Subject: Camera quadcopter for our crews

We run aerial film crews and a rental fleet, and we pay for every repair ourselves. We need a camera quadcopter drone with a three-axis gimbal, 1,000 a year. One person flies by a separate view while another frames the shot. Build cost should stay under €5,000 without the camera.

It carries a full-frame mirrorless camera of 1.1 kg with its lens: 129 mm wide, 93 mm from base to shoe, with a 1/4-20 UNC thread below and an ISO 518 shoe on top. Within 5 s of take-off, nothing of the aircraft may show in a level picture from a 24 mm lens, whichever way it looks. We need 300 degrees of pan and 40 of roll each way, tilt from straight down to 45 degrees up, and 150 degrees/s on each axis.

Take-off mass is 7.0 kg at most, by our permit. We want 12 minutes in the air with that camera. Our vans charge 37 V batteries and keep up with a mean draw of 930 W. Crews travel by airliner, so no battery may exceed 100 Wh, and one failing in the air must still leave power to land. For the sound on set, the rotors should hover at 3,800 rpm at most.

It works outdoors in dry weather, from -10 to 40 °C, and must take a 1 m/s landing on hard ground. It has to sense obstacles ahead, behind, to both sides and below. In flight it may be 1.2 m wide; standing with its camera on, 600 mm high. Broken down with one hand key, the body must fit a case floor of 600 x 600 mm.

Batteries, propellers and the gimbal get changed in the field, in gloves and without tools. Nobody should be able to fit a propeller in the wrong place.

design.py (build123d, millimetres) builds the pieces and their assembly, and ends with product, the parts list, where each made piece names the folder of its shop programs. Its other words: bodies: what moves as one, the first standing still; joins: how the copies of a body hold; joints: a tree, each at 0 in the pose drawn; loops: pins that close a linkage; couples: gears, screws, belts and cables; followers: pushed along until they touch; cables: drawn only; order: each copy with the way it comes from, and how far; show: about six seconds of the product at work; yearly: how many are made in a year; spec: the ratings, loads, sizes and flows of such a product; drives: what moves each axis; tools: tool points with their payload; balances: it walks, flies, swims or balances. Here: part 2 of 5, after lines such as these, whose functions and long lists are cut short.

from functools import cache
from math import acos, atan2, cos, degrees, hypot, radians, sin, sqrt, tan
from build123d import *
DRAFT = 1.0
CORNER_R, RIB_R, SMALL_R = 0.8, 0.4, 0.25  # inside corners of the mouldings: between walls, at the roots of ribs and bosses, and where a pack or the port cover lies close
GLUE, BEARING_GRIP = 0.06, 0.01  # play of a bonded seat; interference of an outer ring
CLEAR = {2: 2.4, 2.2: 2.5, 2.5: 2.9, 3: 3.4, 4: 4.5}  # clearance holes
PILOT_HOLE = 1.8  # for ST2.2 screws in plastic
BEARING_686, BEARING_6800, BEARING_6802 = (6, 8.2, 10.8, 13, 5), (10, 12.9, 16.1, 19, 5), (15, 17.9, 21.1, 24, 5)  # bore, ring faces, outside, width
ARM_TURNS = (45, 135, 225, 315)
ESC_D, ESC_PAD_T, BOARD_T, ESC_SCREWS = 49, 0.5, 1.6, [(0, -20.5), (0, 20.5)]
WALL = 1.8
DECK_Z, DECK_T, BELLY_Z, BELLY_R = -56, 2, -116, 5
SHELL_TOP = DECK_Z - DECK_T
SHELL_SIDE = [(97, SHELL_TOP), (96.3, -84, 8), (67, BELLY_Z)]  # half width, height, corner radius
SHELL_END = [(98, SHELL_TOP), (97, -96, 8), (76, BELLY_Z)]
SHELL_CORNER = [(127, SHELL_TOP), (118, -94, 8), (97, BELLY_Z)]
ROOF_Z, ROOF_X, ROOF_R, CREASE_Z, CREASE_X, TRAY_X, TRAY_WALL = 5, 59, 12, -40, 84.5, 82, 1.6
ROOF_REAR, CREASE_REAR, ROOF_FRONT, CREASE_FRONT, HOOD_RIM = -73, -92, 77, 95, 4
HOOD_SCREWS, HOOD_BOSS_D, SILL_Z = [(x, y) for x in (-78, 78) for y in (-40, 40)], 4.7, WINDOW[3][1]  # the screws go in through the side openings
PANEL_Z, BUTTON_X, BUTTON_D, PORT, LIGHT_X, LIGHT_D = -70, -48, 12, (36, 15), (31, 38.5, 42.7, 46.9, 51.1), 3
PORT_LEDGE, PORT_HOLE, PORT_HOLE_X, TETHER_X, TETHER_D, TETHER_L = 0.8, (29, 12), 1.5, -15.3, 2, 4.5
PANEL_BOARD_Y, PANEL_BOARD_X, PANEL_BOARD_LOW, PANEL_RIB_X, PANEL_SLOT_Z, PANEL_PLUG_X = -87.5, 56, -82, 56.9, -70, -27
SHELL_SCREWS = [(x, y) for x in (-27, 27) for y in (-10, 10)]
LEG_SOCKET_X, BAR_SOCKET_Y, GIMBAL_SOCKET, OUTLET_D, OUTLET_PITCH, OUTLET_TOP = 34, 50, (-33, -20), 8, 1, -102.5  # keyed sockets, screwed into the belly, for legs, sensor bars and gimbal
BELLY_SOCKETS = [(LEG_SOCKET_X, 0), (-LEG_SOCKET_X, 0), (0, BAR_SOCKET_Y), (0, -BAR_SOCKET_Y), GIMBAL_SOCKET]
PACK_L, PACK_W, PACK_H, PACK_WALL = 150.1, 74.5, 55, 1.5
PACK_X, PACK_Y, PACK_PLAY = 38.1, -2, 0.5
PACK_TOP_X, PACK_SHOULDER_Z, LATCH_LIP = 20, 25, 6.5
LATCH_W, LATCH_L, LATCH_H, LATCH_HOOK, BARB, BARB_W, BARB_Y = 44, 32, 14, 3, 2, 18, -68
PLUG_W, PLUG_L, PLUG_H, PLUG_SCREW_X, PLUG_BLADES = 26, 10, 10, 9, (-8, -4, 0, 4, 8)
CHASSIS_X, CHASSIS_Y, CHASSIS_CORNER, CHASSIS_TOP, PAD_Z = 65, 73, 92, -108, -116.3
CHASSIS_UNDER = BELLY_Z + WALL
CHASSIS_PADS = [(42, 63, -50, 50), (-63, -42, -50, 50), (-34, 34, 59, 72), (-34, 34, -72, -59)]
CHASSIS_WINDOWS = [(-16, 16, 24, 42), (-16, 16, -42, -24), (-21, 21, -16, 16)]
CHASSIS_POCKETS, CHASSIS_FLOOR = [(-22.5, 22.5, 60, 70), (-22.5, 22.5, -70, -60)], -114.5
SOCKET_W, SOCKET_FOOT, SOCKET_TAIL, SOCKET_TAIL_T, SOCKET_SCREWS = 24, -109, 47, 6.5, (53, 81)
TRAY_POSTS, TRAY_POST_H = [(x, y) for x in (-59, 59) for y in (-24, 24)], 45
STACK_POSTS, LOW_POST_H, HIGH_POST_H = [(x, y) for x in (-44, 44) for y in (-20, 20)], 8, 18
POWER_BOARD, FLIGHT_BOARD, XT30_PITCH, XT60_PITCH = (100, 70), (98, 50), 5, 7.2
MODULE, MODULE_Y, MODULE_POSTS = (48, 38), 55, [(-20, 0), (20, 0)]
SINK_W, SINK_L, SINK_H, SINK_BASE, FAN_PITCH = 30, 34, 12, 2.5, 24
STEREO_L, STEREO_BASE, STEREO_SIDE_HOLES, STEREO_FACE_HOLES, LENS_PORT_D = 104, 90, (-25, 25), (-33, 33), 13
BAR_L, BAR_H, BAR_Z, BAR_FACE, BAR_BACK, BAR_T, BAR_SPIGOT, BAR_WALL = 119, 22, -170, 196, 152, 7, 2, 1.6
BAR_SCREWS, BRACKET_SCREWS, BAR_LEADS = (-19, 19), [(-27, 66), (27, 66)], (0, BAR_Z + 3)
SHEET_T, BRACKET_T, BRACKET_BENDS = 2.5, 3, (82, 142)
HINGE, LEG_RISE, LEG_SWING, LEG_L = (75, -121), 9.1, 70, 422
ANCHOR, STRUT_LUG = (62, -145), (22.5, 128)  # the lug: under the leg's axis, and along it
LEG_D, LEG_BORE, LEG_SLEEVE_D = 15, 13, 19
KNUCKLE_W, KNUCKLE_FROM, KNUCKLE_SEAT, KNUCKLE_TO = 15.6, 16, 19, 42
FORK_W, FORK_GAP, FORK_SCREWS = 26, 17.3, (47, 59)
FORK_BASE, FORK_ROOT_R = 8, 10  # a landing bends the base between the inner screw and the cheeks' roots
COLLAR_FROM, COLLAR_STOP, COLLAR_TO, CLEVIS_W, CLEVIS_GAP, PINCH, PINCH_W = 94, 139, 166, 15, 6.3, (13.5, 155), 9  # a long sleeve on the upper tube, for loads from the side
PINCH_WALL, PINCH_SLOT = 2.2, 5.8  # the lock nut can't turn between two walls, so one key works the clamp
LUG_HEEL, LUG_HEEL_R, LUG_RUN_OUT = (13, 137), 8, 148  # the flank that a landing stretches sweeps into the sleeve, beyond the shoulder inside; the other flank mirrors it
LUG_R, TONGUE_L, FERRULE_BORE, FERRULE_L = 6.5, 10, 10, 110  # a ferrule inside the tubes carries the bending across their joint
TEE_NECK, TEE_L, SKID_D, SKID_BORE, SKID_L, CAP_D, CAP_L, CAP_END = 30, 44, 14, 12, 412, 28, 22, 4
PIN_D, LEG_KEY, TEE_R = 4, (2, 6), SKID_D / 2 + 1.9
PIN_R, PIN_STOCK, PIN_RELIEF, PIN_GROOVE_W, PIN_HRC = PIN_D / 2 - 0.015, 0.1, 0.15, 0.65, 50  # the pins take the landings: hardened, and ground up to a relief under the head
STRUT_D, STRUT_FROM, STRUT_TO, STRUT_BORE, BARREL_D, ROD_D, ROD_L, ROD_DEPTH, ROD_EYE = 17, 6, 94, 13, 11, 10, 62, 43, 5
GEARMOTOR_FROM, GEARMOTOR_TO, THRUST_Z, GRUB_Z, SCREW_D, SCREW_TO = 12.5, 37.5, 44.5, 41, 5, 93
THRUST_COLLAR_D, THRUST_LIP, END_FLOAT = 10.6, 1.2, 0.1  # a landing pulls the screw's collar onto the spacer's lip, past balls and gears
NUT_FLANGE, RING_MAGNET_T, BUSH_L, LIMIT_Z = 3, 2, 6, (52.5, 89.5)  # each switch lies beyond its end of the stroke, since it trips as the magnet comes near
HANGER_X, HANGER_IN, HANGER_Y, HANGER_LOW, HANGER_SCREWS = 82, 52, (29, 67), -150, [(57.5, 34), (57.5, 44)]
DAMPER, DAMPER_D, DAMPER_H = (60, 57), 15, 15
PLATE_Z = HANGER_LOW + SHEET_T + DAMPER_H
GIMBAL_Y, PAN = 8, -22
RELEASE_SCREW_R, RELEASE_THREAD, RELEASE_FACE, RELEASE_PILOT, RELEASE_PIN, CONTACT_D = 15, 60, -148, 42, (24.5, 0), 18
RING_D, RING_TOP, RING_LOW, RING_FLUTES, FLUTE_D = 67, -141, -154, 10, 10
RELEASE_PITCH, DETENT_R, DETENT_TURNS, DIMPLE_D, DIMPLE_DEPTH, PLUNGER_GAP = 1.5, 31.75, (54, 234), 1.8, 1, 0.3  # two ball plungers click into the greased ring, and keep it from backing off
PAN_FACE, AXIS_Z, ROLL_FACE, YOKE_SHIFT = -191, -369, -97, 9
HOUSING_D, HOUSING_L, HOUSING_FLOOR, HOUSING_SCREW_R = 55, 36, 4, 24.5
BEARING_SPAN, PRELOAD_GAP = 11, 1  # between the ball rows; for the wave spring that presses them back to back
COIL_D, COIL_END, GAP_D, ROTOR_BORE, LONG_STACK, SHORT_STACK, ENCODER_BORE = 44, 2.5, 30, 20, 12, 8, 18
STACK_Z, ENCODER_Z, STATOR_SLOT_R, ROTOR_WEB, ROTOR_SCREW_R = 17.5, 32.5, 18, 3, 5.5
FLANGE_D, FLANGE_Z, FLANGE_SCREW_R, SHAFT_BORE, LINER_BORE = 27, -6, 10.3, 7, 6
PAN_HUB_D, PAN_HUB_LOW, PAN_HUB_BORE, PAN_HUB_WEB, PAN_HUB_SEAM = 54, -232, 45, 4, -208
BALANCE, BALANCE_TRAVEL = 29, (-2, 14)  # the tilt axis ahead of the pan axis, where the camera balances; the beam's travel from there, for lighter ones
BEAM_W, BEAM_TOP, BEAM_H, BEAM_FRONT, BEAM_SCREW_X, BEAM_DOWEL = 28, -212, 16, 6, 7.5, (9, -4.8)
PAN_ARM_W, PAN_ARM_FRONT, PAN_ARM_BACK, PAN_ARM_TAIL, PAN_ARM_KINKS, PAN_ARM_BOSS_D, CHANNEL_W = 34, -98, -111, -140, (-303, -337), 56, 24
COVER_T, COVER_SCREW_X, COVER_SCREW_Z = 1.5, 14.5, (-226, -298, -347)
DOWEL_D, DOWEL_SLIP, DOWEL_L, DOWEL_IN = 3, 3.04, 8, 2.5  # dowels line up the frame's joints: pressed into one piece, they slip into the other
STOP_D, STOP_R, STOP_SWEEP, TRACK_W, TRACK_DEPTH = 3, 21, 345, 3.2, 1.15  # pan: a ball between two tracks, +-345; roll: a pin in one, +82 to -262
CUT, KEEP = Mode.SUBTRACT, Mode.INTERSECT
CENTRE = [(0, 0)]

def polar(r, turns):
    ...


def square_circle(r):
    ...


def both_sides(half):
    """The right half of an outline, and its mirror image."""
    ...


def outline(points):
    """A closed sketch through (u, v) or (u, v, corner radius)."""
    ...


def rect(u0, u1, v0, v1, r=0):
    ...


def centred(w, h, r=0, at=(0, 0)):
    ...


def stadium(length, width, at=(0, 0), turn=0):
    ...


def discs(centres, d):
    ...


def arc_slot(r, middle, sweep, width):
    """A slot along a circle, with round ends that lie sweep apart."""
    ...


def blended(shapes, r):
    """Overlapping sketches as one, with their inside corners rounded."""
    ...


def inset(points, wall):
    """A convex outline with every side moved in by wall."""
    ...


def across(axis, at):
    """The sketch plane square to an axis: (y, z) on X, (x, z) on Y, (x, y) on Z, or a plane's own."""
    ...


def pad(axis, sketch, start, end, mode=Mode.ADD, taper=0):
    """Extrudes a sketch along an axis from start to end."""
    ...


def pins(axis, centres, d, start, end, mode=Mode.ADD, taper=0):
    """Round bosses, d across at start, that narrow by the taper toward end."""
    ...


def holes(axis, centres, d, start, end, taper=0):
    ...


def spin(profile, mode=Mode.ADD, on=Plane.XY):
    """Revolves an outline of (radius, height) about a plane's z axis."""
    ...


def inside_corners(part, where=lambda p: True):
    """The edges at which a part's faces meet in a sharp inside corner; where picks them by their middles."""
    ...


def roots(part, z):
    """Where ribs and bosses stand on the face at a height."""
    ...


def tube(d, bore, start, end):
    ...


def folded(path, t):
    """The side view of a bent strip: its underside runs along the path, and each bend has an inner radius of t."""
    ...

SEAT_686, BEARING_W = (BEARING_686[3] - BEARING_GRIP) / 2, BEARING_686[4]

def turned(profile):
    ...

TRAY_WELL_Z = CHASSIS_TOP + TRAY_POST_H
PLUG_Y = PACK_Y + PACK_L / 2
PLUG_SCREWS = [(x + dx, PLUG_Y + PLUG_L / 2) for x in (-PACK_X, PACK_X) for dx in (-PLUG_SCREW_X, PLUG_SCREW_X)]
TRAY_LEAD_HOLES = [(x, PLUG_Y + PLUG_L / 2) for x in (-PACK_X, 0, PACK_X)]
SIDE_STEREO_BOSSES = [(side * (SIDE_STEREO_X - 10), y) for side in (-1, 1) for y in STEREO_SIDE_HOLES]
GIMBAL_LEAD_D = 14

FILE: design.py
def make_battery_tray():
    side, end, cut = SHELL_SIDE[0][0], SHELL_END[0][0], SHELL_CORNER[0][0] * sqrt(2)
    trough = lambda wall, low, high: outline(both_sides([(TRAY_X - wall + (CREASE_X - TRAY_X) * (z - DECK_Z) / (CREASE_Z - DECK_Z), z) for z in (low, high)]))
    with BuildPart() as walls:
        pad("Y", trough(0, DECK_Z, CREASE_Z), -end, end)
        pad("X", outline([(0.5 - end, DECK_Z), (CREASE_FRONT + 0.4, DECK_Z), (CREASE_FRONT, CREASE_Z), (CREASE_REAR, CREASE_Z)]), -side, side, KEEP)
    with BuildPart() as bay:
        pad("Y", trough(TRAY_WALL, DECK_Z, CREASE_Z), -end, end)
        pad("X", outline([(-end, DECK_Z), (CREASE_FRONT - 1.7, DECK_Z), (CREASE_FRONT - 1.5, CREASE_Z), (-end, CREASE_Z)]), -side, side, KEEP)
    with BuildPart() as webs:  # they tie the hood's bosses to the walls
        for x, y in HOOD_SCREWS:
            pad("Z", centred(7, 1.3, at=(x * 1.04, y)), DECK_Z, CREASE_Z, taper=0.5)
        pad("Y", trough(TRAY_WALL / 2, DECK_Z, CREASE_Z), -end, end, KEEP)
    with BuildPart() as bosses:
        pad("Z", centred(2 * side, 2 * end - 40), SHELL_TOP, DECK_Z)
        pins("Z", HOOD_SCREWS, HOOD_BOSS_D + 0.1, DECK_Z, CREASE_Z, taper=0.5)
        add(webs.part)
        fillet(inside_corners(bosses.part), SMALL_R)
    with BuildPart() as tray:
        pad("Z", centred(2 * side + 4, 2 * end + 4), SHELL_TOP, DECK_Z)
        add(walls.part)
        add(bay.part, mode=CUT)
        fillet(inside_corners(tray.part), CORNER_R)
        pad("Z", outline(both_sides([(cut - end, -end), (side, side - cut), (side, cut - side), (cut - end, end)])), SHELL_TOP, CREASE_Z, KEEP)
        pad("Z", rect(-0.55, 0.55, PACK_Y - PACK_L / 2, PLUG_Y), DECK_Z, DECK_Z + 3, taper=DRAFT)  # guide between the packs
        add(webs.part)
        fillet(inside_corners(tray.part), SMALL_R)
        add(bosses.part)
        for x, y in TRAY_POSTS[:2]:  # ribs under the deck
            pad("Z", centred(-2 * x, 1.4, at=(0, y)), SHELL_TOP, SHELL_TOP - 4, taper=DRAFT)
        pad("Z", centred(40, 1.4, at=(0, PANEL_BOARD_Y + BOARD_T + 0.8)), SHELL_TOP, SHELL_TOP - 5, taper=DRAFT)  # behind the panel board
        for x in (-PACK_X, PACK_X):
            pad("Z", rect(x - 0.7, x + 0.7, -60, 66), SHELL_TOP, SHELL_TOP - 4, taper=DRAFT)
            pad("Z", rect(x - BARB_W / 2 - 0.5, x + BARB_W / 2 + 0.5, PACK_Y + BARB_Y - 0.2, PACK_Y + BARB_Y + 8, RIB_R), SHELL_TOP, DECK_Z, CUT)
        pins("Z", TRAY_POSTS, 11, SHELL_TOP, TRAY_WELL_Z, taper=2)
        holes("Z", TRAY_POSTS, 7.6, DECK_Z, TRAY_WELL_Z + DECK_T, 2)
        pins("Z", SIDE_STEREO_BOSSES, 5, SHELL_TOP, PANEL_Z + 7, taper=DRAFT)
        fillet(roots(tray.part, SHELL_TOP) + roots(tray.part, TRAY_WELL_Z + DECK_T), RIB_R)
        holes("Z", TRAY_POSTS, CLEAR[3] + 0.3, TRAY_WELL_Z, DECK_Z)
        holes("Z", SIDE_STEREO_BOSSES, PILOT_HOLE, PANEL_Z + 7, SHELL_TOP + 0.5)
        holes("Z", HOOD_SCREWS, PILOT_HOLE + 0.1, CREASE_Z, CREASE_Z - 6.5, 0.5)
        holes("Z", HOOD_SCREWS, 2.9, SHELL_TOP, CREASE_Z - 8, 0.5)
        holes("Z", PLUG_SCREWS, CLEAR[2], SHELL_TOP, DECK_Z)
        for at in TRAY_LEAD_HOLES:
            pad("Z", stadium(12.6, 6, at), SHELL_TOP, DECK_Z, CUT)
    return tray.part


def make_power_button():
    """A rubber key: its skirt is bonded behind the wall, and its stem reaches the switch."""
    r, back = BUTTON_D / 2, -WALL - 0.02
    with BuildPart() as button:
        spin([(0, 0.3), (r, 0.3, 0.6), (r, back), (r + 2.5, back), (r + 2.5, back - 1), (r - 1.2, back - 1), (r - 1.2, -1.4), (1.6, -1.4), (1.5, -7.25), (0, -7.25)])
    return button.part


def make_port_cover():
    (w, h), at, tip = PORT_HOLE, (PORT_HOLE_X, 0), -WALL - TETHER_L
    with BuildPart() as cover:
        pad("Z", centred(PORT[0] - 0.8, PORT[1] - 0.8, 1.2), -PORT_LEDGE, 0.5)
        pad("Z", centred(PORT[0] - 8, 1.2, at=(-1, 1.5)), 0, 0.5, CUT)
        pad("Y", outline([(PORT[0] / 2 - 4, 0.5), (PORT[0] / 2 + 1.5, 2.6), (PORT[0] / 2 + 1.5, 1.5), (PORT[0] / 2 - 1, 0.5)]), -4, 4)  # a nail goes under this tab
        pad("Z", centred(w, h, 1.5, at), -WALL - 0.1, -PORT_LEDGE)
        pad("Z", centred(w + 0.4, h + 0.4, 1.7, at), -WALL - 0.9, -WALL - 0.1)  # a bead keeps it in
        pad("Z", centred(w - 2.4, h - 2.4, 1, at), -WALL - 0.9, -PORT_LEDGE, CUT)
        spin([(0, -PORT_LEDGE), (TETHER_D / 2, -PORT_LEDGE), (TETHER_D / 2, tip), (TETHER_D / 2 + 0.5, tip), (TETHER_D / 2 - 0.2, tip - 1.6), (0, tip - 1.6)], on=Plane((TETHER_X, 0, 0)))  # it hangs on this stem when open
    return cover.part


def make_light_guide():
    with BuildPart() as guide:
        pad("Z", rect(LIGHT_X[0] - 3, LIGHT_X[-1] + 3, -3.5, 3.5, 1), -WALL - 1.8, -WALL - 0.02)
        pins("Z", [(x, 0) for x in LIGHT_X], LIGHT_D, -WALL - 0.02, 0, taper=DRAFT)
        pins("Z", [(x, 0) for x in LIGHT_X], LIGHT_D - 0.6, -WALL - 1.8, -8.5, taper=DRAFT)  # up to the lights
    return guide.part


def make_panel_board():
    top, ear, low = SHELL_TOP - 0.15 - PANEL_Z, PANEL_SLOT_Z - PANEL_Z, PANEL_BOARD_LOW - PANEL_Z
    with BuildPart() as board:
        pad("Z", outline(both_sides([(PANEL_BOARD_X + 4, top), (PANEL_BOARD_X + 4, ear), (PANEL_BOARD_X - 0.1, ear, 0), (PANEL_BOARD_X - 0.1, low)])), 0, BOARD_T)
    return board.part


@cache
def pack_body(wall=0):
    """A battery's outside; it stands on z = 0, and runs on below."""
    lean = lambda z: z * tan(radians(0.6))
    with BuildPart() as body:
        pad("Y", outline(inset(both_sides([(PACK_TOP_X, PACK_H, 9), (PACK_W / 2 - lean(PACK_SHOULDER_Z), PACK_SHOULDER_Z, 24), (PACK_W / 2 - lean(-5), -5)]), wall)), -PACK_L, PACK_L)
        pad("X", outline(inset(both_sides([(PACK_L / 2 - lean(PACK_H + 5), PACK_H + 5), (PACK_L / 2 - lean(-5), -5)]), wall)), -PACK_W, PACK_W, KEEP)
        ends = [f for f in body.faces() if abs(f.normal_at().Y) > 0.99]
        fillet([e for f in ends for e in f.edges() if e.center().Z > 0], 3 - wall)
    return body.part


def latch_notch():
    return outline(both_sides([(LATCH_W / 2 + 0.2, LATCH_H + 3.5, CORNER_R), (LATCH_W / 2 + 1.2, 0)]))


def socket_notch():
    return outline(both_sides([(PLUG_W / 2 + 0.1, PLUG_H + 0.1), (PLUG_W / 2 + 0.7, 0)]))


def make_battery_cover():
    with BuildPart() as cover:
        add(pack_body())
        add(pack_body(PACK_WALL), mode=CUT)
        split(bisect_by=across("Z", PACK_WALL))
        chamfer(cover.faces().sort_by(Axis.Z)[0].inner_wires()[0].edges(), 0.3)  # leads over the base's lips, and clears their roots
        pad("Y", latch_notch(), -PACK_L, 5 - PACK_L / 2, CUT)
        pad("Y", socket_notch(), PACK_L / 2 - 5, PACK_L, CUT)
    return cover.part


def make_battery_base():
    back, tab = -PACK_L / 2, LATCH_LIP - PACK_L / 2
    under = LATCH_H - 1.5
    with BuildPart() as grip:  # a fingertip hooks behind its lip, lifts it and pulls the pack out
        pad("X", outline([(tab, 0), (tab + 4, 0), (tab + 4, PACK_WALL), (tab + 1.7, PACK_WALL, CORNER_R), (tab + 1.5, LATCH_H), (back + 0.1, LATCH_H), (back, under - LATCH_HOOK), (back + 1.4, under - LATCH_HOOK),
                          (back + 1.5, under, CORNER_R), (tab - 0.15, under, CORNER_R), (tab, PACK_WALL)]), -LATCH_W, LATCH_W)
        pad("Y", outline(both_sides([(LATCH_W / 2 - 1, LATCH_H), (LATCH_W / 2, PACK_WALL)])), -PACK_L, 0, KEEP)
    with BuildPart() as base:
        pad("Z", centred(PACK_W, PACK_L, 3), 0, PACK_WALL)
        for side in (-1, 1):  # the latch is a tongue of the floor
            pad("Z", stadium(2 * LATCH_L, 1.2, (side * (LATCH_W / 2 + 0.6), back), 90), 0, PACK_WALL, CUT)
            pad("Z", centred(1.2, PACK_L - 12, at=(side * (PACK_W / 2 - PACK_WALL - 0.8), 0)), PACK_WALL, PACK_WALL + 2, taper=DRAFT)
            for x in (10, 28):
                pad("Z", rect(side * x - 0.6, side * x + 0.6, back + LATCH_L + 2, -back - 14), PACK_WALL, PACK_WALL + 2.5, taper=DRAFT)
        fillet(roots(base.part, PACK_WALL), RIB_R)
        pad("Z", rect(-LATCH_W / 2 - 0.5, LATCH_W / 2 + 0.5, back, tab), 0, PACK_WALL, CUT)
        add(grip.part)
        pad("X", outline([(BARB_Y, 0), (BARB_Y, -BARB), (BARB_Y + 1.5, -BARB), (BARB_Y + 7, 0)]), -BARB_W / 2, BARB_W / 2)
    return base.part


def make_chassis():
    cut = CHASSIS_CORNER * sqrt(2)
    with BuildPart() as chassis:
        pad("Z", outline(both_sides([(cut - CHASSIS_Y, -CHASSIS_Y, 3), (CHASSIS_X, CHASSIS_X - cut, 3), (CHASSIS_X, cut - CHASSIS_X, 3), (cut - CHASSIS_Y, CHASSIS_Y, 3)])), CHASSIS_UNDER, CHASSIS_TOP)
        for sides in CHASSIS_PADS:
            pad("Z", rect(*sides, 4), PAD_Z, CHASSIS_UNDER)
        for sides in CHASSIS_WINDOWS:
            pad("Z", rect(*sides, 4.5), PAD_Z, CHASSIS_TOP, CUT)
        for sides in CHASSIS_POCKETS:
            pad("Z", rect(*sides, 4.5), CHASSIS_FLOOR, CHASSIS_TOP, CUT)
        for turn in ARM_TURNS:  # a groove lines up each arm socket
            pad("Z", Rot(0, 0, turn) * rect(SOCKET_TAIL - 4.5, 130, -SOCKET_W / 2 - 0.05, SOCKET_W / 2 + 0.05, 4.5), SOCKET_FOOT, CHASSIS_TOP, CUT)
        seats = [p for s in SOCKET_SCREWS for p in polar(s, ARM_TURNS)]
        holes("Z", seats, CLEAR[4], CHASSIS_UNDER, SOCKET_FOOT)
        holes("Z", seats, 8.5, PAD_Z, CHASSIS_UNDER + 2.4)
        hangers = [(sx * x, sy * y) for x, y in HANGER_SCREWS for sx in (-1, 1) for sy in (-1, 1)]
        brackets = [(x, side * y) for x, y in BRACKET_SCREWS for side in (-1, 1)]
        holes("Z", TRAY_POSTS + STACK_POSTS + MODULE_FEET + hangers + brackets, 3, PAD_Z, CHASSIS_TOP)
        holes("Z", [(side * x, 0) for x in FORK_SCREWS for side in (-1, 1)], 4, PAD_Z, CHASSIS_TOP)
        holes("Z", SHELL_SCREWS, 2.5, PAD_Z, CHASSIS_TOP)
        holes("Z", BELLY_SOCKETS, OUTLET_D, PAD_Z, CHASSIS_TOP)
    return chassis.part


MODULE_FEET = [(x, y + side * MODULE_Y) for side in (-1, 1) for x, y in MODULE_POSTS]
SINK_FINS = [(-FAN_PITCH / 2, 6), (-4.8, 1.2), (0, 1.2), (4.8, 1.2), (FAN_PITCH / 2, 6)]  # place, thickness
SINK_SECTION = [(SINK_W / 2, 0), (-SINK_W / 2, 0)] + [p for x, t in SINK_FINS for p in ((x - t / 2, SINK_BASE), (x - t / 2, SINK_H), (x + t / 2, SINK_H), (x + t / 2, SINK_BASE))][1:-1]
FAN_SCREWS = [(-FAN_PITCH / 2, -FAN_PITCH / 2), (FAN_PITCH / 2, FAN_PITCH / 2)]


def make_heat_sink():
    with BuildPart() as sink:
        pad("Y", outline(SINK_SECTION), -SINK_L / 2, SINK_L / 2)
        holes("Z", FAN_SCREWS, 3, 0, SINK_H)
    return sink.part


def stack_board(size):
    with BuildPart() as board:
        pad("Z", centred(*size, 3), 0, BOARD_T)
        holes("Z", STACK_POSTS, 3.2, 0, BOARD_T)
    return board.part


def make_power_board():
    return stack_board(POWER_BOARD)


def make_flight_controller():
    return stack_board(FLIGHT_BOARD)


# ---------------------------------------------------------------- stereo camera bars, drawn at the nose
FRONT_BAR_DROP = 12  # the front bar hangs this much lower than the rear one
BAR_SCREW_Y = BAR_BACK + 4
BAR_SEAM = BAR_BACK + BAR_T
DOWN_STEREO_Z = BAR_Z - BAR_H / 2 + 2.3
DOWN_PORTS = [(x, BAR_SEAM + BAR_SPIGOT + 7) for x in (-STEREO_BASE / 2, STEREO_BASE / 2)]


def bracket_path(drop):
    high, deep = PAD_Z - BRACKET_T, BAR_Z + BAR_H / 2 - drop
    return [(59, high), (BRACKET_BENDS[0], high), (BRACKET_BENDS[1], deep), (186, deep)]


def make_sensor_bracket(drop):
    path = bracket_path(drop)
    (start, _), (top, high), (low, deep), (end, _) = path
    slope, run = Plane((0, top, high), x_dir=(1, 0, 0), z_dir=(0, high - deep, low - top)), hypot(low - top, high - deep)
    with BuildPart() as bracket:
        pad("X", folded(path, BRACKET_T), -60, 60)
        pad("Z", outline(both_sides([(34, start, 3), (34, 70, 2), (56, 70, 3), (56, top - 4), (38, low + 5), (38, end, 4)])), deep - 1, BELLY_Z, KEEP)
        for side in (-1, 1):
            pad(slope, outline([(side * 7, 6.5, 2), (side * 47, 6.5, 2), (side * 33.5, run - 7, 2), (side * 7, run - 7, 2)]), -1, BRACKET_T + 1, CUT)
        holes("Z", [*BRACKET_SCREWS, *[(x, BAR_SCREW_Y) for x in BAR_SCREWS]], CLEAR[3], deep - 1, BELLY_Z)
    return bracket.part


def make_front_sensor_bracket():
    return make_sensor_bracket(FRONT_BAR_DROP)


def make_rear_sensor_bracket():
    return make_sensor_bracket(0)


def make_stereo_bar():
    spigot = BAR_WALL + GLUE / 2
    with BuildPart() as bar:
        pad("Y", stadium(BAR_L, BAR_H, (0, BAR_Z)), BAR_BACK, BAR_SEAM)
        pad("Y", stadium(BAR_L - 2 * spigot, BAR_H - 2 * spigot, (0, BAR_Z)), BAR_SEAM, BAR_SEAM + BAR_SPIGOT)
        for x in (-42.5, 0, 42.5):
            pad("Y", stadium(26, 16, (x, BAR_Z)), BAR_BACK + 1.5, BAR_SEAM + BAR_SPIGOT, CUT)
        holes("Y", [BAR_LEADS], 8, BAR_BACK, BAR_SEAM)
        holes("Y", [(x, DOWN_STEREO_Z + 10) for x in STEREO_SIDE_HOLES], 2, BAR_BACK, BAR_SEAM + BAR_SPIGOT)
        holes("Z", [(x, BAR_SCREW_Y) for x in BAR_SCREWS], 3, BAR_Z + BAR_H / 2, BAR_Z + BAR_H / 2 - 9)
    return bar.part


def stereo_room():
    with BuildPart() as room:
        pad("Y", stadium(BAR_L - 2 * BAR_WALL, BAR_H - 2 * BAR_WALL, (0, BAR_Z)), BAR_SEAM, BAR_FACE - BAR_WALL, taper=0.6)
        fillet(room.faces().sort_by(Axis.Y)[-1].edges(), CORNER_R)
    return room.part


def make_stereo_cover():
    inside, lenses = BAR_FACE - BAR_WALL, (-STEREO_BASE / 2, STEREO_BASE / 2)
    with BuildPart() as cover:
        pad("Y", stadium(BAR_L, BAR_H, (0, BAR_Z)), BAR_SEAM, BAR_FACE, taper=0.6)
        fillet(cover.faces().sort_by(Axis.Y)[-1].edges(), 1.5)
        add(stereo_room(), mode=CUT)
        pins("Y", [(x, BAR_Z) for x in STEREO_FACE_HOLES], 5, inside, BAR_FACE - 6.6, taper=DRAFT)
        fillet(inside_corners(cover.part), CORNER_R)
        holes("Y", [(x, BAR_Z) for x in STEREO_FACE_HOLES], PILOT_HOLE, BAR_FACE - 6.6, inside + 0.3)
        holes("Y", [(x, BAR_Z) for x in lenses], LENS_PORT_D, inside, BAR_FACE)
        holes("Z", DOWN_PORTS, LENS_PORT_D - 1, BAR_Z - BAR_H, BAR_Z - 4)  # for what looks down
    return cover.part


# ---------------------------------------------------------------- legs: z runs along the leg from its hinge, x points down
def strut_line(swing):
    """Length and slope of the strut with the leg lowered by swing."""
    a = radians(LEG_RISE - swing)
    x = HINGE[0] + STRUT_LUG[1] * cos(a) + STRUT_LUG[0] * sin(a) - ANCHOR[0]
    z = HINGE[1] + STRUT_LUG[1] * sin(a) - STRUT_LUG[0] * cos(a) - ANCHOR[1]
    return hypot(x, z), degrees(atan2(z, x))


STRUT_L, STRUT_RISE = strut_line(0)
STROKE = STRUT_L - strut_line(LEG_SWING)[0]
ROD_Z = STRUT_L + ROD_EYE - ROD_L
BUSH_SEAT_D = 5.5


def make_leg_bracket():
    (hx, hz), (ax, az), base = HINGE, ANCHOR, PAD_Z - FORK_BASE
    with BuildPart() as bracket:
        pad("Y", outline([(41.5, PAD_Z), (hx + 5.5, PAD_Z, 4), (hx + 5.5, hz - 4, 5), (ax + 4, az - 5.5, 5), (ax - 6.5, az - 5.5, 4), (ax - 8, base, FORK_ROOT_R), (41.5, base)]), -FORK_W / 2, FORK_W / 2)
        pad("Z", rect(30, 100, -FORK_GAP / 2, FORK_GAP / 2), base, az - 10, CUT)
        pad("Z", rect(hx - 11, 100, -FORK_GAP / 2, FORK_GAP / 2, 4.5), PAD_Z, base, CUT)
        holes("Y", [HINGE, ANCHOR], PIN_D, -FORK_W, FORK_W)
        holes("Z", [(x, 0) for x in FORK_SCREWS], CLEAR[4], PAD_Z, base)
    return bracket.part


LEG_KNUCKLE = [(0, -7), (4, -7), (LEG_SLEEVE_D / 2 - 1, -2.5), (LEG_SLEEVE_D / 2 - 1, KNUCKLE_FROM - 1), (LEG_SLEEVE_D / 2, KNUCKLE_FROM), (LEG_SLEEVE_D / 2, KNUCKLE_TO - 0.6), (LEG_SLEEVE_D / 2 - 0.6, KNUCKLE_TO),
               (LEG_D / 2 + 0.4, KNUCKLE_TO), ((LEG_D + GLUE) / 2, KNUCKLE_TO - 0.4), ((LEG_D + GLUE) / 2, KNUCKLE_SEAT), (0, KNUCKLE_SEAT)]


def make_leg_knuckle():
    with BuildPart() as knuckle:
        spin(LEG_KNUCKLE)
        for side in (-1, 1):
            pad("Y", rect(-12, 12, -8, KNUCKLE_FROM - 2), side * KNUCKLE_W / 2, side * 12, CUT)
        holes("Y", CENTRE, BUSH_SEAT_D, -12, 12)
    return knuckle.part


def seat_mouth(d, depth):
    return d + GLUE + 2 * depth * tan(radians(0.5))


def leg_seat(mouth, floor, d=LEG_D, on="Z"):
    """A moulded seat for a tube, with its draft."""
    return holes(on, CENTRE, seat_mouth(d, abs(mouth - floor)), mouth, floor, 0.5)


def make_leg_collar():
    r, (lug_x, lug_z), (pinch_x, pinch_z) = LEG_SLEEVE_D / 2, STRUT_LUG, PINCH
    with BuildPart() as collar:
        pins("Z", CENTRE, LEG_SLEEVE_D, COLLAR_FROM, COLLAR_TO)
        for side in (-1, 1):
            pad("Y", outline([(5, 2 * lug_z - LUG_RUN_OUT), (LUG_HEEL[0], 2 * lug_z - LUG_HEEL[1], LUG_HEEL_R), (lug_x + LUG_R, lug_z - LUG_R, 5.5), (lug_x + LUG_R, lug_z + LUG_R, 5.5), (*LUG_HEEL, LUG_HEEL_R), (5, LUG_RUN_OUT)]),
                0, side * CLEVIS_W / 2, taper=DRAFT)
            pad("Y", outline([(5, pinch_z - 8), (pinch_x + 5.4, pinch_z - 4.4, 3.6), (pinch_x + 5.4, pinch_z + 4.4, 3.6), (5, pinch_z + 8)]), 0, side * PINCH_W / 2 + (side > 0) * PINCH_WALL, taper=DRAFT)
        pad("Y", centred(PINCH_SLOT, 20, at=PINCH), PINCH_W / 2 + PINCH_WALL, PINCH_W / 2, CUT, DRAFT)  # for the lock nut
        leg_seat(COLLAR_FROM, COLLAR_STOP - 1)
        holes("Z", CENTRE, LEG_D + GLUE, COLLAR_TO, COLLAR_STOP + 1)  # no draft: the slit frees it from its core
        pad("Z", centred(LEG_KEY[0], LEG_D + 1), COLLAR_STOP + 1, COLLAR_STOP + 1 + LEG_KEY[1], taper=0.5)  # keeps the skid fore and aft
        holes("Z", CENTRE, LEG_BORE + 0.2, COLLAR_TO, COLLAR_FROM)
        for sketch in collar_gaps():
            pad("Z", sketch[0], *sketch[1:], CUT)
        holes("Y", [STRUT_LUG], PIN_D + 0.05, -r, r)
        holes("Y", [PINCH], CLEAR[3], -r, r)
    return collar.part


def make_lower_leg_tube():
    top, foot = COLLAR_STOP + 1, LEG_L - TEE_R
    with BuildPart() as leg:
        add(tube(LEG_D, LEG_BORE, top, foot))
        for end, way in ((top, 1), (foot, -1)):
            pad("Z", centred(LEG_KEY[0] + 0.2, LEG_D + 1), end, end + way * (LEG_KEY[1] + 0.5), CUT)
    return leg.part


def collar_gaps():
    """The clevis for the strut and the slit of the pinch clamp: section, from, to."""
    gap = lambda w, root: outline([(root, -w / 2), (40, -w / 2 - 0.3), (40, w / 2 + 0.3), (root, w / 2)])
    return [(gap(CLEVIS_GAP - 0.2, LEG_SLEEVE_D / 2 + 0.2), COLLAR_FROM - 1, COLLAR_STOP + 3), (gap(1.4, 5), COLLAR_STOP + 4, COLLAR_TO + 1)]


def make_skid_tee():
    r = TEE_R
    with BuildPart() as tee:
        spin([(0, -TEE_L / 2), (r - 0.3, -TEE_L / 2), (r + 0.6, -10), (r + 0.6, 10), (r - 0.3, TEE_L / 2), (0, TEE_L / 2)], on=Plane.XZ)
        pins("Z", CENTRE, LEG_SLEEVE_D - 0.4, -TEE_NECK, 0)
        leg_seat(-TEE_NECK, -r)
        holes("Z", CENTRE, LEG_BORE - 0.6, -r, 0, 0.5)
        pad("Z", centred(LEG_KEY[0], LEG_D + 1), -4, -r - LEG_KEY[1], taper=0.5)  # takes the twist off the bond
        for side in (-1, 1):
            leg_seat(side * TEE_L / 2, 0, SKID_D, "Y")
    return tee.part


def make_skid_cap():
    r, mouth = CAP_D / 2, CAP_END - CAP_L
    with BuildPart() as cap:
        spin([(0, CAP_END), (r - 1, CAP_END, 2), (r, CAP_END - 5), (r, -5, 0.8), (r - 1.5, -6), (r - 1.5, -8), (r, -9, 0.8), (r, mouth + 4, 1.5), (r - 3.5, mouth), (SKID_D / 2 - 0.1, mouth), (SKID_D / 2 - 0.1, 0), (0, 0)])
    return cap.part


def pin_profile(grip, stock=0):
    """A headed pin with a groove for a DIN 6799 3.2 clip; stock is what its shank has over, a side, before it is ground."""
    r, neck, groove, w = PIN_R + stock, PIN_R - PIN_RELIEF, -grip - 0.1, PIN_GROOVE_W
    return [(0, 1.5), (3.1, 1.5), (3.5, 1.1), (3.5, 0), (neck, 0), (neck, -w), (r, -w), (r, groove), (1.6, groove), (1.6, groove - w), (r, groove - w),
            (r, groove - 1.7 + stock), (PIN_R - 0.3, groove - 2), (0, groove - 2)]


def make_hinge_pin():
    return turned(pin_profile(FORK_W))


def make_strut_pin():
    return turned(pin_profile(CLEVIS_W))


STRUT_THREAD, THRUST_END, LIP_Z, BUSH_THREAD_END = 14, THRUST_Z + BEARING_W, THRUST_Z - THRUST_LIP, STRUT_TO - BUSH_L - 0.3
STRUT_TUBE = [(STRUT_THREAD / 2, STRUT_FROM), (STRUT_D / 2, STRUT_FROM), (STRUT_D / 2, STRUT_TO - 0.5), (STRUT_D / 2 - 0.5, STRUT_TO), (STRUT_THREAD / 2, STRUT_TO), (STRUT_THREAD / 2, BUSH_THREAD_END),
              (STRUT_BORE / 2, BUSH_THREAD_END), (STRUT_BORE / 2, BUSH_THREAD_END - 1.8), (BARREL_D / 2, BUSH_THREAD_END - 1.8),
              (BARREL_D / 2, THRUST_END), (STRUT_BORE / 2, THRUST_END), (STRUT_BORE / 2, STRUT_FROM + 8), (STRUT_THREAD / 2, STRUT_FROM + 8)]
STRUT_CAP = [(0, -5), (STRUT_D / 2 - 2, -5), (STRUT_D / 2, -3), (STRUT_D / 2, STRUT_FROM), (6.3, STRUT_FROM), (6.3, STRUT_FROM + 1.6), (STRUT_THREAD / 2, STRUT_FROM + 1.6), (STRUT_THREAD / 2, GEARMOTOR_FROM - 0.5),
             (5.1, GEARMOTOR_FROM - 0.5), (5.1, STRUT_FROM + 1), (0, STRUT_FROM + 1)]
STRUT_SPACER = [(5.5, GEARMOTOR_TO), (STRUT_BORE / 2 - 0.04, GEARMOTOR_TO), (STRUT_BORE / 2 - 0.04, THRUST_Z), (4.25, THRUST_Z), (4.25, LIP_Z), (5.5, LIP_Z)]
LEAD_SCREW = [(1.5, GEARMOTOR_TO + 1), (THRUST_COLLAR_D / 2, GEARMOTOR_TO + 1), (THRUST_COLLAR_D / 2, LIP_Z - END_FLOAT), (3, LIP_Z - END_FLOAT), (3, THRUST_END), (2, THRUST_END), (2, THRUST_END + 0.75), (SCREW_D / 2, THRUST_END + 0.75),
              (SCREW_D / 2, SCREW_TO), (1.9, SCREW_TO + 0.6), (1.9, SCREW_TO + 3), (0, SCREW_TO + 3), (0, THRUST_Z + 1.5), (1.5, THRUST_Z + 1.5)]
NUT_Z = -NUT_FLANGE - RING_MAGNET_T
STRUT_NUT = [(SCREW_D / 2, NUT_Z), (BARREL_D / 2 - 0.35, NUT_Z), (BARREL_D / 2 - 0.05, NUT_Z + 0.3), (BARREL_D / 2 - 0.05, -RING_MAGNET_T), (3.98, -RING_MAGNET_T), (3.98, -0.4), (3.4, -0.4), (3.4, 0.8), (4, 0.8), (4, 6), (SCREW_D / 2, 6)]
STRUT_ROD = [(4, 0), (ROD_D / 2, 0), (ROD_D / 2, ROD_L - 1.5), (ROD_D / 2 - 1.5, ROD_L), (0, ROD_L), (0, ROD_DEPTH), (3.625, ROD_DEPTH), (3.625, 8), (4, 8)]
STRUT_BUSH = [(ROD_D / 2 + 0.04, STRUT_TO - BUSH_L), (STRUT_THREAD / 2, STRUT_TO - BUSH_L), (STRUT_THREAD / 2, STRUT_TO - 1.6), (6.3, STRUT_TO - 1.6), (6.3, STRUT_TO), (8, STRUT_TO), (8, STRUT_TO + 1.5), (7, STRUT_TO + 2.5), (ROD_D / 2 + 0.04, STRUT_TO + 2.5)]
STRUT_LEAD, STRUT_LEAD_D = (-3.9, 0), 2.2


def make_strut_tube():
    return turned(STRUT_TUBE)


def make_strut_cap():
    with BuildPart() as cap:
        spin(STRUT_CAP)
        holes("Y", CENTRE, PIN_D, -10, 10)
        holes("Z", [STRUT_LEAD], STRUT_LEAD_D, -5, STRUT_FROM + 1)
    return cap.part


def make_strut_spacer():
    return turned(STRUT_SPACER)


def make_lead_screw():
    with BuildPart() as screw:
        spin(LEAD_SCREW)
        holes("X", [(0, GRUB_Z)], 2, 0, THRUST_COLLAR_D)
    return screw.part


def make_strut_nut():
    return turned(STRUT_NUT)


def make_strut_rod():
    with BuildPart() as rod:
        spin(STRUT_ROD)
        for side in (-1, 1):
            pad("Y", rect(-6, 6, ROD_L - ROD_EYE - TONGUE_L, ROD_L), side * (CLEVIS_GAP / 2 - 0.15), side * 6, CUT)
        holes("Y", [(0, ROD_L - ROD_EYE)], PIN_D, -6, 6)
    return rod.part


def make_strut_bush():
    return turned(STRUT_BUSH)

# ---------------------------------------------------------------- damper mount and quick release
HANGER_PATH = [(HANGER_IN, HANGER_LOW), (HANGER_X, HANGER_LOW), (HANGER_X, PAD_Z), (HANGER_IN, PAD_Z)]
HANGER_MID = sum(HANGER_Y) / 2
RELEASE_SCREWS, HOUSING_SCREWS, FLANGE_SCREWS = square_circle(RELEASE_SCREW_R), square_circle(HOUSING_SCREW_R), square_circle(FLANGE_SCREW_R)
CAP_FACE = PAN_FACE + HOUSING_L
CAP_FLANGE_D, CAP_FLANGE_LOW = RELEASE_THREAD - 2, RELEASE_FACE - 3


def make_damper_hanger(hand):
    """hand 1 hangs right front and left rear, -1 at the other two corners."""
    with BuildPart() as hanger:
        pad("Y", folded(HANGER_PATH, SHEET_T), hand * HANGER_Y[0], hand * HANGER_Y[1])
        screws = [(x, hand * y) for x, y in HANGER_SCREWS]
        holes("Z", screws, CLEAR[3], PAD_Z, PAD_Z - SHEET_T)
        holes("Z", screws, 6.5, HANGER_LOW, HANGER_LOW + SHEET_T)  # for the key
        holes("Z", [(DAMPER[0], hand * DAMPER[1])], CLEAR[4], HANGER_LOW, HANGER_LOW + SHEET_T)
    return hanger.part


def make_damper_hanger_right():
    return make_damper_hanger(1)


def make_damper_hanger_left():
    return make_damper_hanger(-1)


DETENTS = [(x, y + GIMBAL_Y) for x, y in polar(DETENT_R, DETENT_TURNS)]


def damper_plate_blank():
    x, y = DAMPER
    with BuildPart() as plate:
        pad("Z", outline(both_sides([(x + 8, -y - 8, 7), (x + 8, 8 - y, 7), (24, 8 - y, 14), (24, y - 8, 14), (x + 8, y - 8, 7), (x + 8, y + 8, 7)])), 0, SHEET_T)
        holes("Z", [(sx * x, sy * y) for sx in (-1, 1) for sy in (-1, 1)], CLEAR[4], 0, SHEET_T)
        holes("Z", [(u, v + GIMBAL_Y) for u, v in RELEASE_SCREWS], CLEAR[2.5], 0, SHEET_T)
        holes("Z", [(0, GIMBAL_Y)], GIMBAL_LEAD_D, 0, SHEET_T)
        pad("Z", rect(-14, 14, -50, -18, 6), 0, SHEET_T, CUT)
        pad("Z", rect(-14, 14, 34, 50, 6), 0, SHEET_T, CUT)
    return plate.part


def make_damper_plate():
    with BuildPart() as plate:
        add(damper_plate_blank())
        holes("Z", DETENTS, BALL_PLUNGER_D, 0, SHEET_T)
    return plate.part


RELEASE_BASE = [(CONTACT_D / 2 + GLUE / 2, PLATE_Z), (19.5, PLATE_Z), (19.5, RING_TOP), (RELEASE_THREAD / 2, RING_TOP), (RELEASE_THREAD / 2, RELEASE_FACE), (RELEASE_PILOT / 2 + 0.5, RELEASE_FACE),
                (RELEASE_PILOT / 2, RELEASE_FACE + 0.5), (RELEASE_PILOT / 2, RELEASE_FACE + 4), (CONTACT_D / 2 + GLUE / 2, RELEASE_FACE + 4)]
LOCK_RING = [(RELEASE_THREAD / 2, RING_TOP), (RING_D / 2 - 0.3, RING_TOP), (RING_D / 2, RING_TOP - 0.3), (RING_D / 2, RING_LOW + 1.5), (RING_D / 2 - 1.5, RING_LOW), (HOUSING_D / 2 + 0.2, RING_LOW),
             (HOUSING_D / 2 + 0.2, CAP_FLANGE_LOW), ((RELEASE_THREAD - RELEASE_PITCH) / 2, CAP_FLANGE_LOW), ((RELEASE_THREAD - RELEASE_PITCH) / 2, RELEASE_FACE - 1.5), (RELEASE_THREAD / 2, RELEASE_FACE - 1.5)]
PAN_CAP = [(CONTACT_D / 2 + GLUE / 2, RELEASE_FACE + 2), (RELEASE_PILOT / 2 - 0.5, RELEASE_FACE + 2), (RELEASE_PILOT / 2 - 0.04, RELEASE_FACE + 1.5), (RELEASE_PILOT / 2 - 0.04, RELEASE_FACE), (CAP_FLANGE_D / 2, RELEASE_FACE),
           (CAP_FLANGE_D / 2, CAP_FLANGE_LOW), (HOUSING_D / 2, CAP_FLANGE_LOW), (HOUSING_D / 2, CAP_FACE), (COIL_D / 2 - 0.02, CAP_FACE), (COIL_D / 2 - 0.02, CAP_FACE - 1.2), (COIL_D / 2 - 2, CAP_FACE - 1.2),
           (COIL_D / 2 - 2, RELEASE_FACE - 1), (CONTACT_D / 2 + GLUE / 2, RELEASE_FACE - 1)]
FLUTES = polar((RING_D + FLUTE_D) / 2 - 0.8, range(0, 360, 360 // RING_FLUTES))
DIMPLES = polar(DETENT_R, range(180 // RING_FLUTES, 360, 360 // RING_FLUTES))


def make_release_base():
    with BuildPart() as base:
        spin(RELEASE_BASE)
        holes("Z", RELEASE_SCREWS, 2.5, PLATE_Z, RELEASE_FACE + 4)
        holes("Z", [RELEASE_PIN], 3.1, RELEASE_FACE, RING_TOP)
    return base.part


def make_lock_ring():
    with BuildPart() as ring:
        spin(LOCK_RING)
        holes("Z", FLUTES, FLUTE_D, RING_LOW, RING_TOP)
        holes("Z", DIMPLES, DIMPLE_D, RING_TOP - DIMPLE_DEPTH, RING_TOP)
    return ring.part


def make_pan_cap():
    with BuildPart() as cap:
        spin(PAN_CAP)
        holes("Z", HOUSING_SCREWS, CLEAR[2], CAP_FACE, RELEASE_FACE)
        holes("Z", HOUSING_SCREWS, 4.2, CAP_FACE + 4, RELEASE_FACE)
        holes("Z", [RELEASE_PIN], 3, RELEASE_FACE, CAP_FACE)
    return cap.part


# ---------------------------------------------------------------- gimbal motors: z runs into the housing from its output face
SEAT_6802, BEARINGS_END = (BEARING_6802[3] - BEARING_GRIP) / 2, BEARING_SPAN + BEARING_6802[4]
GIMBAL_HOUSING = [(SEAT_6802 + 0.3, 0), (HOUSING_D / 2 - 0.8, 0), (HOUSING_D / 2, 0.8), (HOUSING_D / 2, HOUSING_L), (COIL_D / 2 + 0.4, HOUSING_L), ((COIL_D + GLUE) / 2, HOUSING_L - 0.4), ((COIL_D + GLUE) / 2, STACK_Z),
                  (COIL_D / 2 - 1, STACK_Z), (COIL_D / 2 - 1, BEARINGS_END), (SEAT_6802 + 0.3, BEARINGS_END), (SEAT_6802, BEARINGS_END - 0.3), (SEAT_6802, BEARING_SPAN), (SEAT_6802 - 1.2, BEARING_SPAN),
                  (SEAT_6802 - 1.2, BEARING_6802[4]), (SEAT_6802, BEARING_6802[4]), (SEAT_6802, 0.3)]
GIMBAL_SHAFT = [(SHAFT_BORE / 2, FLANGE_Z), (FLANGE_D / 2 - 0.4, FLANGE_Z), (FLANGE_D / 2 - 0.02, FLANGE_Z + 0.4), (FLANGE_D / 2 - 0.02, -PRELOAD_GAP), (7.49, -PRELOAD_GAP), (7.49, STACK_Z - 0.3), (7.2, STACK_Z), (SHAFT_BORE / 2, STACK_Z)]
ROTOR_HUB = [(7.5, BEARINGS_END), (8.8, BEARINGS_END), (8.8, STACK_Z - 1), (ROTOR_BORE / 2 + 1, STACK_Z - 1), (ROTOR_BORE / 2 + 1, STACK_Z), ((ROTOR_BORE - GLUE) / 2, STACK_Z), ((ROTOR_BORE - GLUE) / 2, ENCODER_Z),
             ((ENCODER_BORE - GLUE) / 2, ENCODER_Z), ((ENCODER_BORE - GLUE) / 2, ENCODER_Z + 2.5), (7.75, ENCODER_Z + 2.5), (7.75, STACK_Z + ROTOR_WEB), (SHAFT_BORE / 2, STACK_Z + ROTOR_WEB), (SHAFT_BORE / 2, STACK_Z), (7.5, STACK_Z)]
ROTOR_SCREWS = polar(ROTOR_SCREW_R, (0, 120, 240))
BEARING_BOSS_D, BAY_R, BAY_W, BAY_SWEEP = 28.6, 22.7, 6.6, 50


def housing_hollow():
    """Round the bearings' boss, with a bay between each two screws."""
    with BuildSketch() as sketch:
        Circle(COIL_D / 2 - 1)
        add([arc_slot(BAY_R, turn, BAY_SWEEP, BAY_W) for turn in range(0, 360, 90)])
        Circle(BEARING_BOSS_D / 2, mode=CUT)
    return sketch.sketch


def make_gimbal_housing():
    with BuildPart() as housing:
        spin(GIMBAL_HOUSING)
        pad("Z", housing_hollow(), HOUSING_FLOOR, HOUSING_L, CUT)
        holes("Z", HOUSING_SCREWS, 2, HOUSING_L, HOUSING_L - 6.5)
        pad("Z", arc_slot(STOP_R, -90, STOP_SWEEP, TRACK_W), 0, TRACK_DEPTH, CUT)
    return housing.part


def make_gimbal_shaft():
    with BuildPart() as shaft:
        spin(GIMBAL_SHAFT)
        holes("Z", FLANGE_SCREWS, 2.5, FLANGE_Z, -PRELOAD_GAP)
        holes("Z", ROTOR_SCREWS, 2, STACK_Z, STACK_Z - 6.5)
    return shaft.part


def make_rotor_hub():
    with BuildPart() as hub:
        spin(ROTOR_HUB)
        holes("Z", ROTOR_SCREWS, 2.2, STACK_Z, STACK_Z + ROTOR_WEB)
    return hub.part


def make_gimbal_stator(stack):
    with BuildPart() as stator:
        add(tube(COIL_D, GAP_D, 0, stack))
        add(tube(COIL_D - 3.6, GAP_D + 1.6, -COIL_END, stack + COIL_END))
        holes("Z", [(0, -STATOR_SLOT_R)], 3, -COIL_END, stack + COIL_END)
    return stator.part


# ---------------------------------------------------------------- pan arm: y counts from the tilt axis, but on the hub from the pan axis
HUB_FACE, HUB_TRACK_Z = PAN_FACE + FLANGE_Z, PAN_FACE - 1 - TRACK_DEPTH
BEAM_Z = BEAM_TOP - BEAM_H / 2
PAN_HUB = [(SHAFT_BORE / 2 + 1, HUB_FACE), (FLANGE_D / 2 + 0.02, HUB_FACE), (FLANGE_D / 2 + 0.02, PAN_FACE - 1.4), (FLANGE_D / 2 + 0.4, PAN_FACE - 1), (PAN_HUB_D / 2 - 0.6, PAN_FACE - 1), (PAN_HUB_D / 2, PAN_FACE - 1.6),
           (PAN_HUB_D / 2, PAN_HUB_SEAM + 0.5), (PAN_HUB_D / 2 - 0.5, PAN_HUB_SEAM + 0.5), (PAN_HUB_D / 2 - 0.5, PAN_HUB_SEAM - 0.5), (PAN_HUB_D / 2, PAN_HUB_SEAM - 0.5), (PAN_HUB_D / 2, PAN_HUB_LOW + 1),
           (PAN_HUB_D / 2 - 1, PAN_HUB_LOW), (PAN_HUB_BORE / 2, PAN_HUB_LOW), (PAN_HUB_BORE / 2, HUB_FACE - PAN_HUB_WEB), (SHAFT_BORE / 2 + 1, HUB_FACE - PAN_HUB_WEB)]
RELIEF_D = 5
WINDOW_RELIEFS = [(sx * (BEAM_W / 2 + 0.05), BEAM_Z + sz * (BEAM_H / 2 + 0.05 - RELIEF_D / 2)) for sx in (-1, 1) for sz in (-1, 1)]
TRAVEL_L, TRAVEL_MIDDLE, STOP_SLOT_W = BALANCE_TRAVEL[1] - BALANCE_TRAVEL[0], -BALANCE - sum(BALANCE_TRAVEL) / 2, 4.4
BEAM_DOWELS = [(side * BEAM_DOWEL[0], BEAM_Z + BEAM_DOWEL[1]) for side in (-1, 1)]
ROLL_BACK = ROLL_FACE - HOUSING_L
COVER_PATH = [(PAN_ARM_BACK, BEAM_TOP), (PAN_ARM_BACK, PAN_ARM_KINKS[0]), (PAN_ARM_TAIL, PAN_ARM_KINKS[1]), (PAN_ARM_TAIL, AXIS_Z - PAN_ARM_BOSS_D / 2)]
COVER_SCREWS = [(side * COVER_SCREW_X, z) for z in COVER_SCREW_Z for side in (-1, 1)]
CHANNEL_FLOOR, CONTROLLER_Z, BEAM_LEAD_D = PAN_ARM_FRONT - DOWEL_IN, -268, 8
DRAIN, DRAIN_Z, LEAD_ROOM_D = (0, (PAN_ARM_TAIL + ROLL_BACK) / 2), AXIS_Z - PAN_ARM_BOSS_D / 2, 36  # a screw plugs the drain of the leads' room


def make_pan_hub():
    w, h = BEAM_W / 2 + 0.05, BEAM_H / 2 + 0.05
    with BuildPart() as hub:
        spin(PAN_HUB)
        holes("Z", FLANGE_SCREWS, CLEAR[2.5], HUB_FACE, HUB_FACE - PAN_HUB_WEB)
        pad("Z", arc_slot(STOP_R, -90, STOP_SWEEP, TRACK_W), PAN_FACE, HUB_TRACK_Z, CUT)
        pad("Y", centred(2 * w, 2 * h, at=(0, BEAM_Z)), -PAN_HUB_D, PAN_HUB_D, CUT)
        holes("Y", WINDOW_RELIEFS, RELIEF_D, -PAN_HUB_D, PAN_HUB_D)  # in the sides, so that floor and roof stay flat
        holes("X", [(0, BEAM_Z)], 4, -PAN_HUB_D, PAN_HUB_D)  # thumb screw and stop screw
    return hub.part


def make_pan_beam():
    with BuildPart() as beam:
        pad("Z", rect(-BEAM_W / 2, BEAM_W / 2, PAN_ARM_FRONT, BEAM_FRONT), BEAM_TOP - BEAM_H, BEAM_TOP)
        pad("Z", rect(3 - BEAM_W / 2, BEAM_W / 2 - 3, PAN_ARM_FRONT + 8, BEAM_FRONT - 3, 4.5), BEAM_TOP - BEAM_H, BEAM_TOP - 2.5, CUT)
        pad("Z", stadium(TRAVEL_L + 12, 12, (0, TRAVEL_MIDDLE), 90), BEAM_TOP - 2.5, BEAM_TOP, CUT)  # for the leads
        pad("X", stadium(TRAVEL_L + 4, STOP_SLOT_W, (TRAVEL_MIDDLE, BEAM_Z)), -BEAM_W / 2, 0, CUT)  # the stop screw ends the travel both ways
        holes("Y", BEAM_DOWELS, DOWEL_D, PAN_ARM_FRONT, PAN_ARM_FRONT + 12)
        holes("Y", [(x, BEAM_Z) for x in (-BEAM_SCREW_X, BEAM_SCREW_X)], 3, PAN_ARM_FRONT, PAN_ARM_FRONT + 12)
        holes("Y", [(0, BEAM_Z)], BEAM_LEAD_D, PAN_ARM_FRONT, PAN_ARM_FRONT + 12)
    return beam.part


def pan_arm_outline():
    return blended([rect(-PAN_ARM_W / 2, PAN_ARM_W / 2, AXIS_Z, BEAM_TOP), discs([(0, AXIS_Z)], PAN_ARM_BOSS_D)], 12)


def make_pan_arm():
    step, screws = AXIS_Z + HOUSING_D / 2 + 2, [(x, z + AXIS_Z) for x, z in HOUSING_SCREWS]
    back = [COVER_PATH[0], COVER_PATH[1], (*COVER_PATH[2], COVER_T), COVER_PATH[3]]
    with BuildPart() as arm:
        pad("Y", pan_arm_outline(), PAN_ARM_TAIL, PAN_ARM_FRONT)
        pad("X", outline([*back, (ROLL_BACK, back[-1][1]), (ROLL_BACK, step), (PAN_ARM_FRONT, step), (PAN_ARM_FRONT, BEAM_TOP)]), -PAN_ARM_BOSS_D, PAN_ARM_BOSS_D, KEEP)
        pins("Y", [(0, AXIS_Z)], COIL_D - 0.04, ROLL_BACK, ROLL_BACK + 1.2)
        pad("Y", rect(-CHANNEL_W / 2, CHANNEL_W / 2, step + 2.5, BEAM_TOP - 2, 4.2), PAN_ARM_TAIL, CHANNEL_FLOOR, CUT)
        pad("Y", rect(-6, 6, AXIS_Z, step + 12), PAN_ARM_TAIL, ROLL_BACK - 1.5, CUT)
        holes("Y", [(0, AXIS_Z)], LEAD_ROOM_D, PAN_ARM_TAIL, ROLL_BACK + 2)
        holes("Z", [DRAIN], 2, DRAIN_Z, AXIS_Z - LEAD_ROOM_D / 2 + 1)
        holes("Y", screws, CLEAR[2], PAN_ARM_TAIL, ROLL_BACK)
        holes("Y", screws, 4.2, PAN_ARM_TAIL, ROLL_BACK - 4)
        holes("Y", COVER_SCREWS[:4], 2, PAN_ARM_BACK, PAN_ARM_BACK + 6.5)
        holes("Y", COVER_SCREWS[4:], 2, PAN_ARM_TAIL, ROLL_BACK)
        holes("Y", [(x, BEAM_Z) for x in (-BEAM_SCREW_X, BEAM_SCREW_X)], CLEAR[3], CHANNEL_FLOOR, PAN_ARM_FRONT)
        holes("Y", [(0, BEAM_Z)], BEAM_LEAD_D, CHANNEL_FLOOR, PAN_ARM_FRONT)
        holes("Y", BEAM_DOWELS, DOWEL_SLIP, CHANNEL_FLOOR, PAN_ARM_FRONT)
    return arm.part
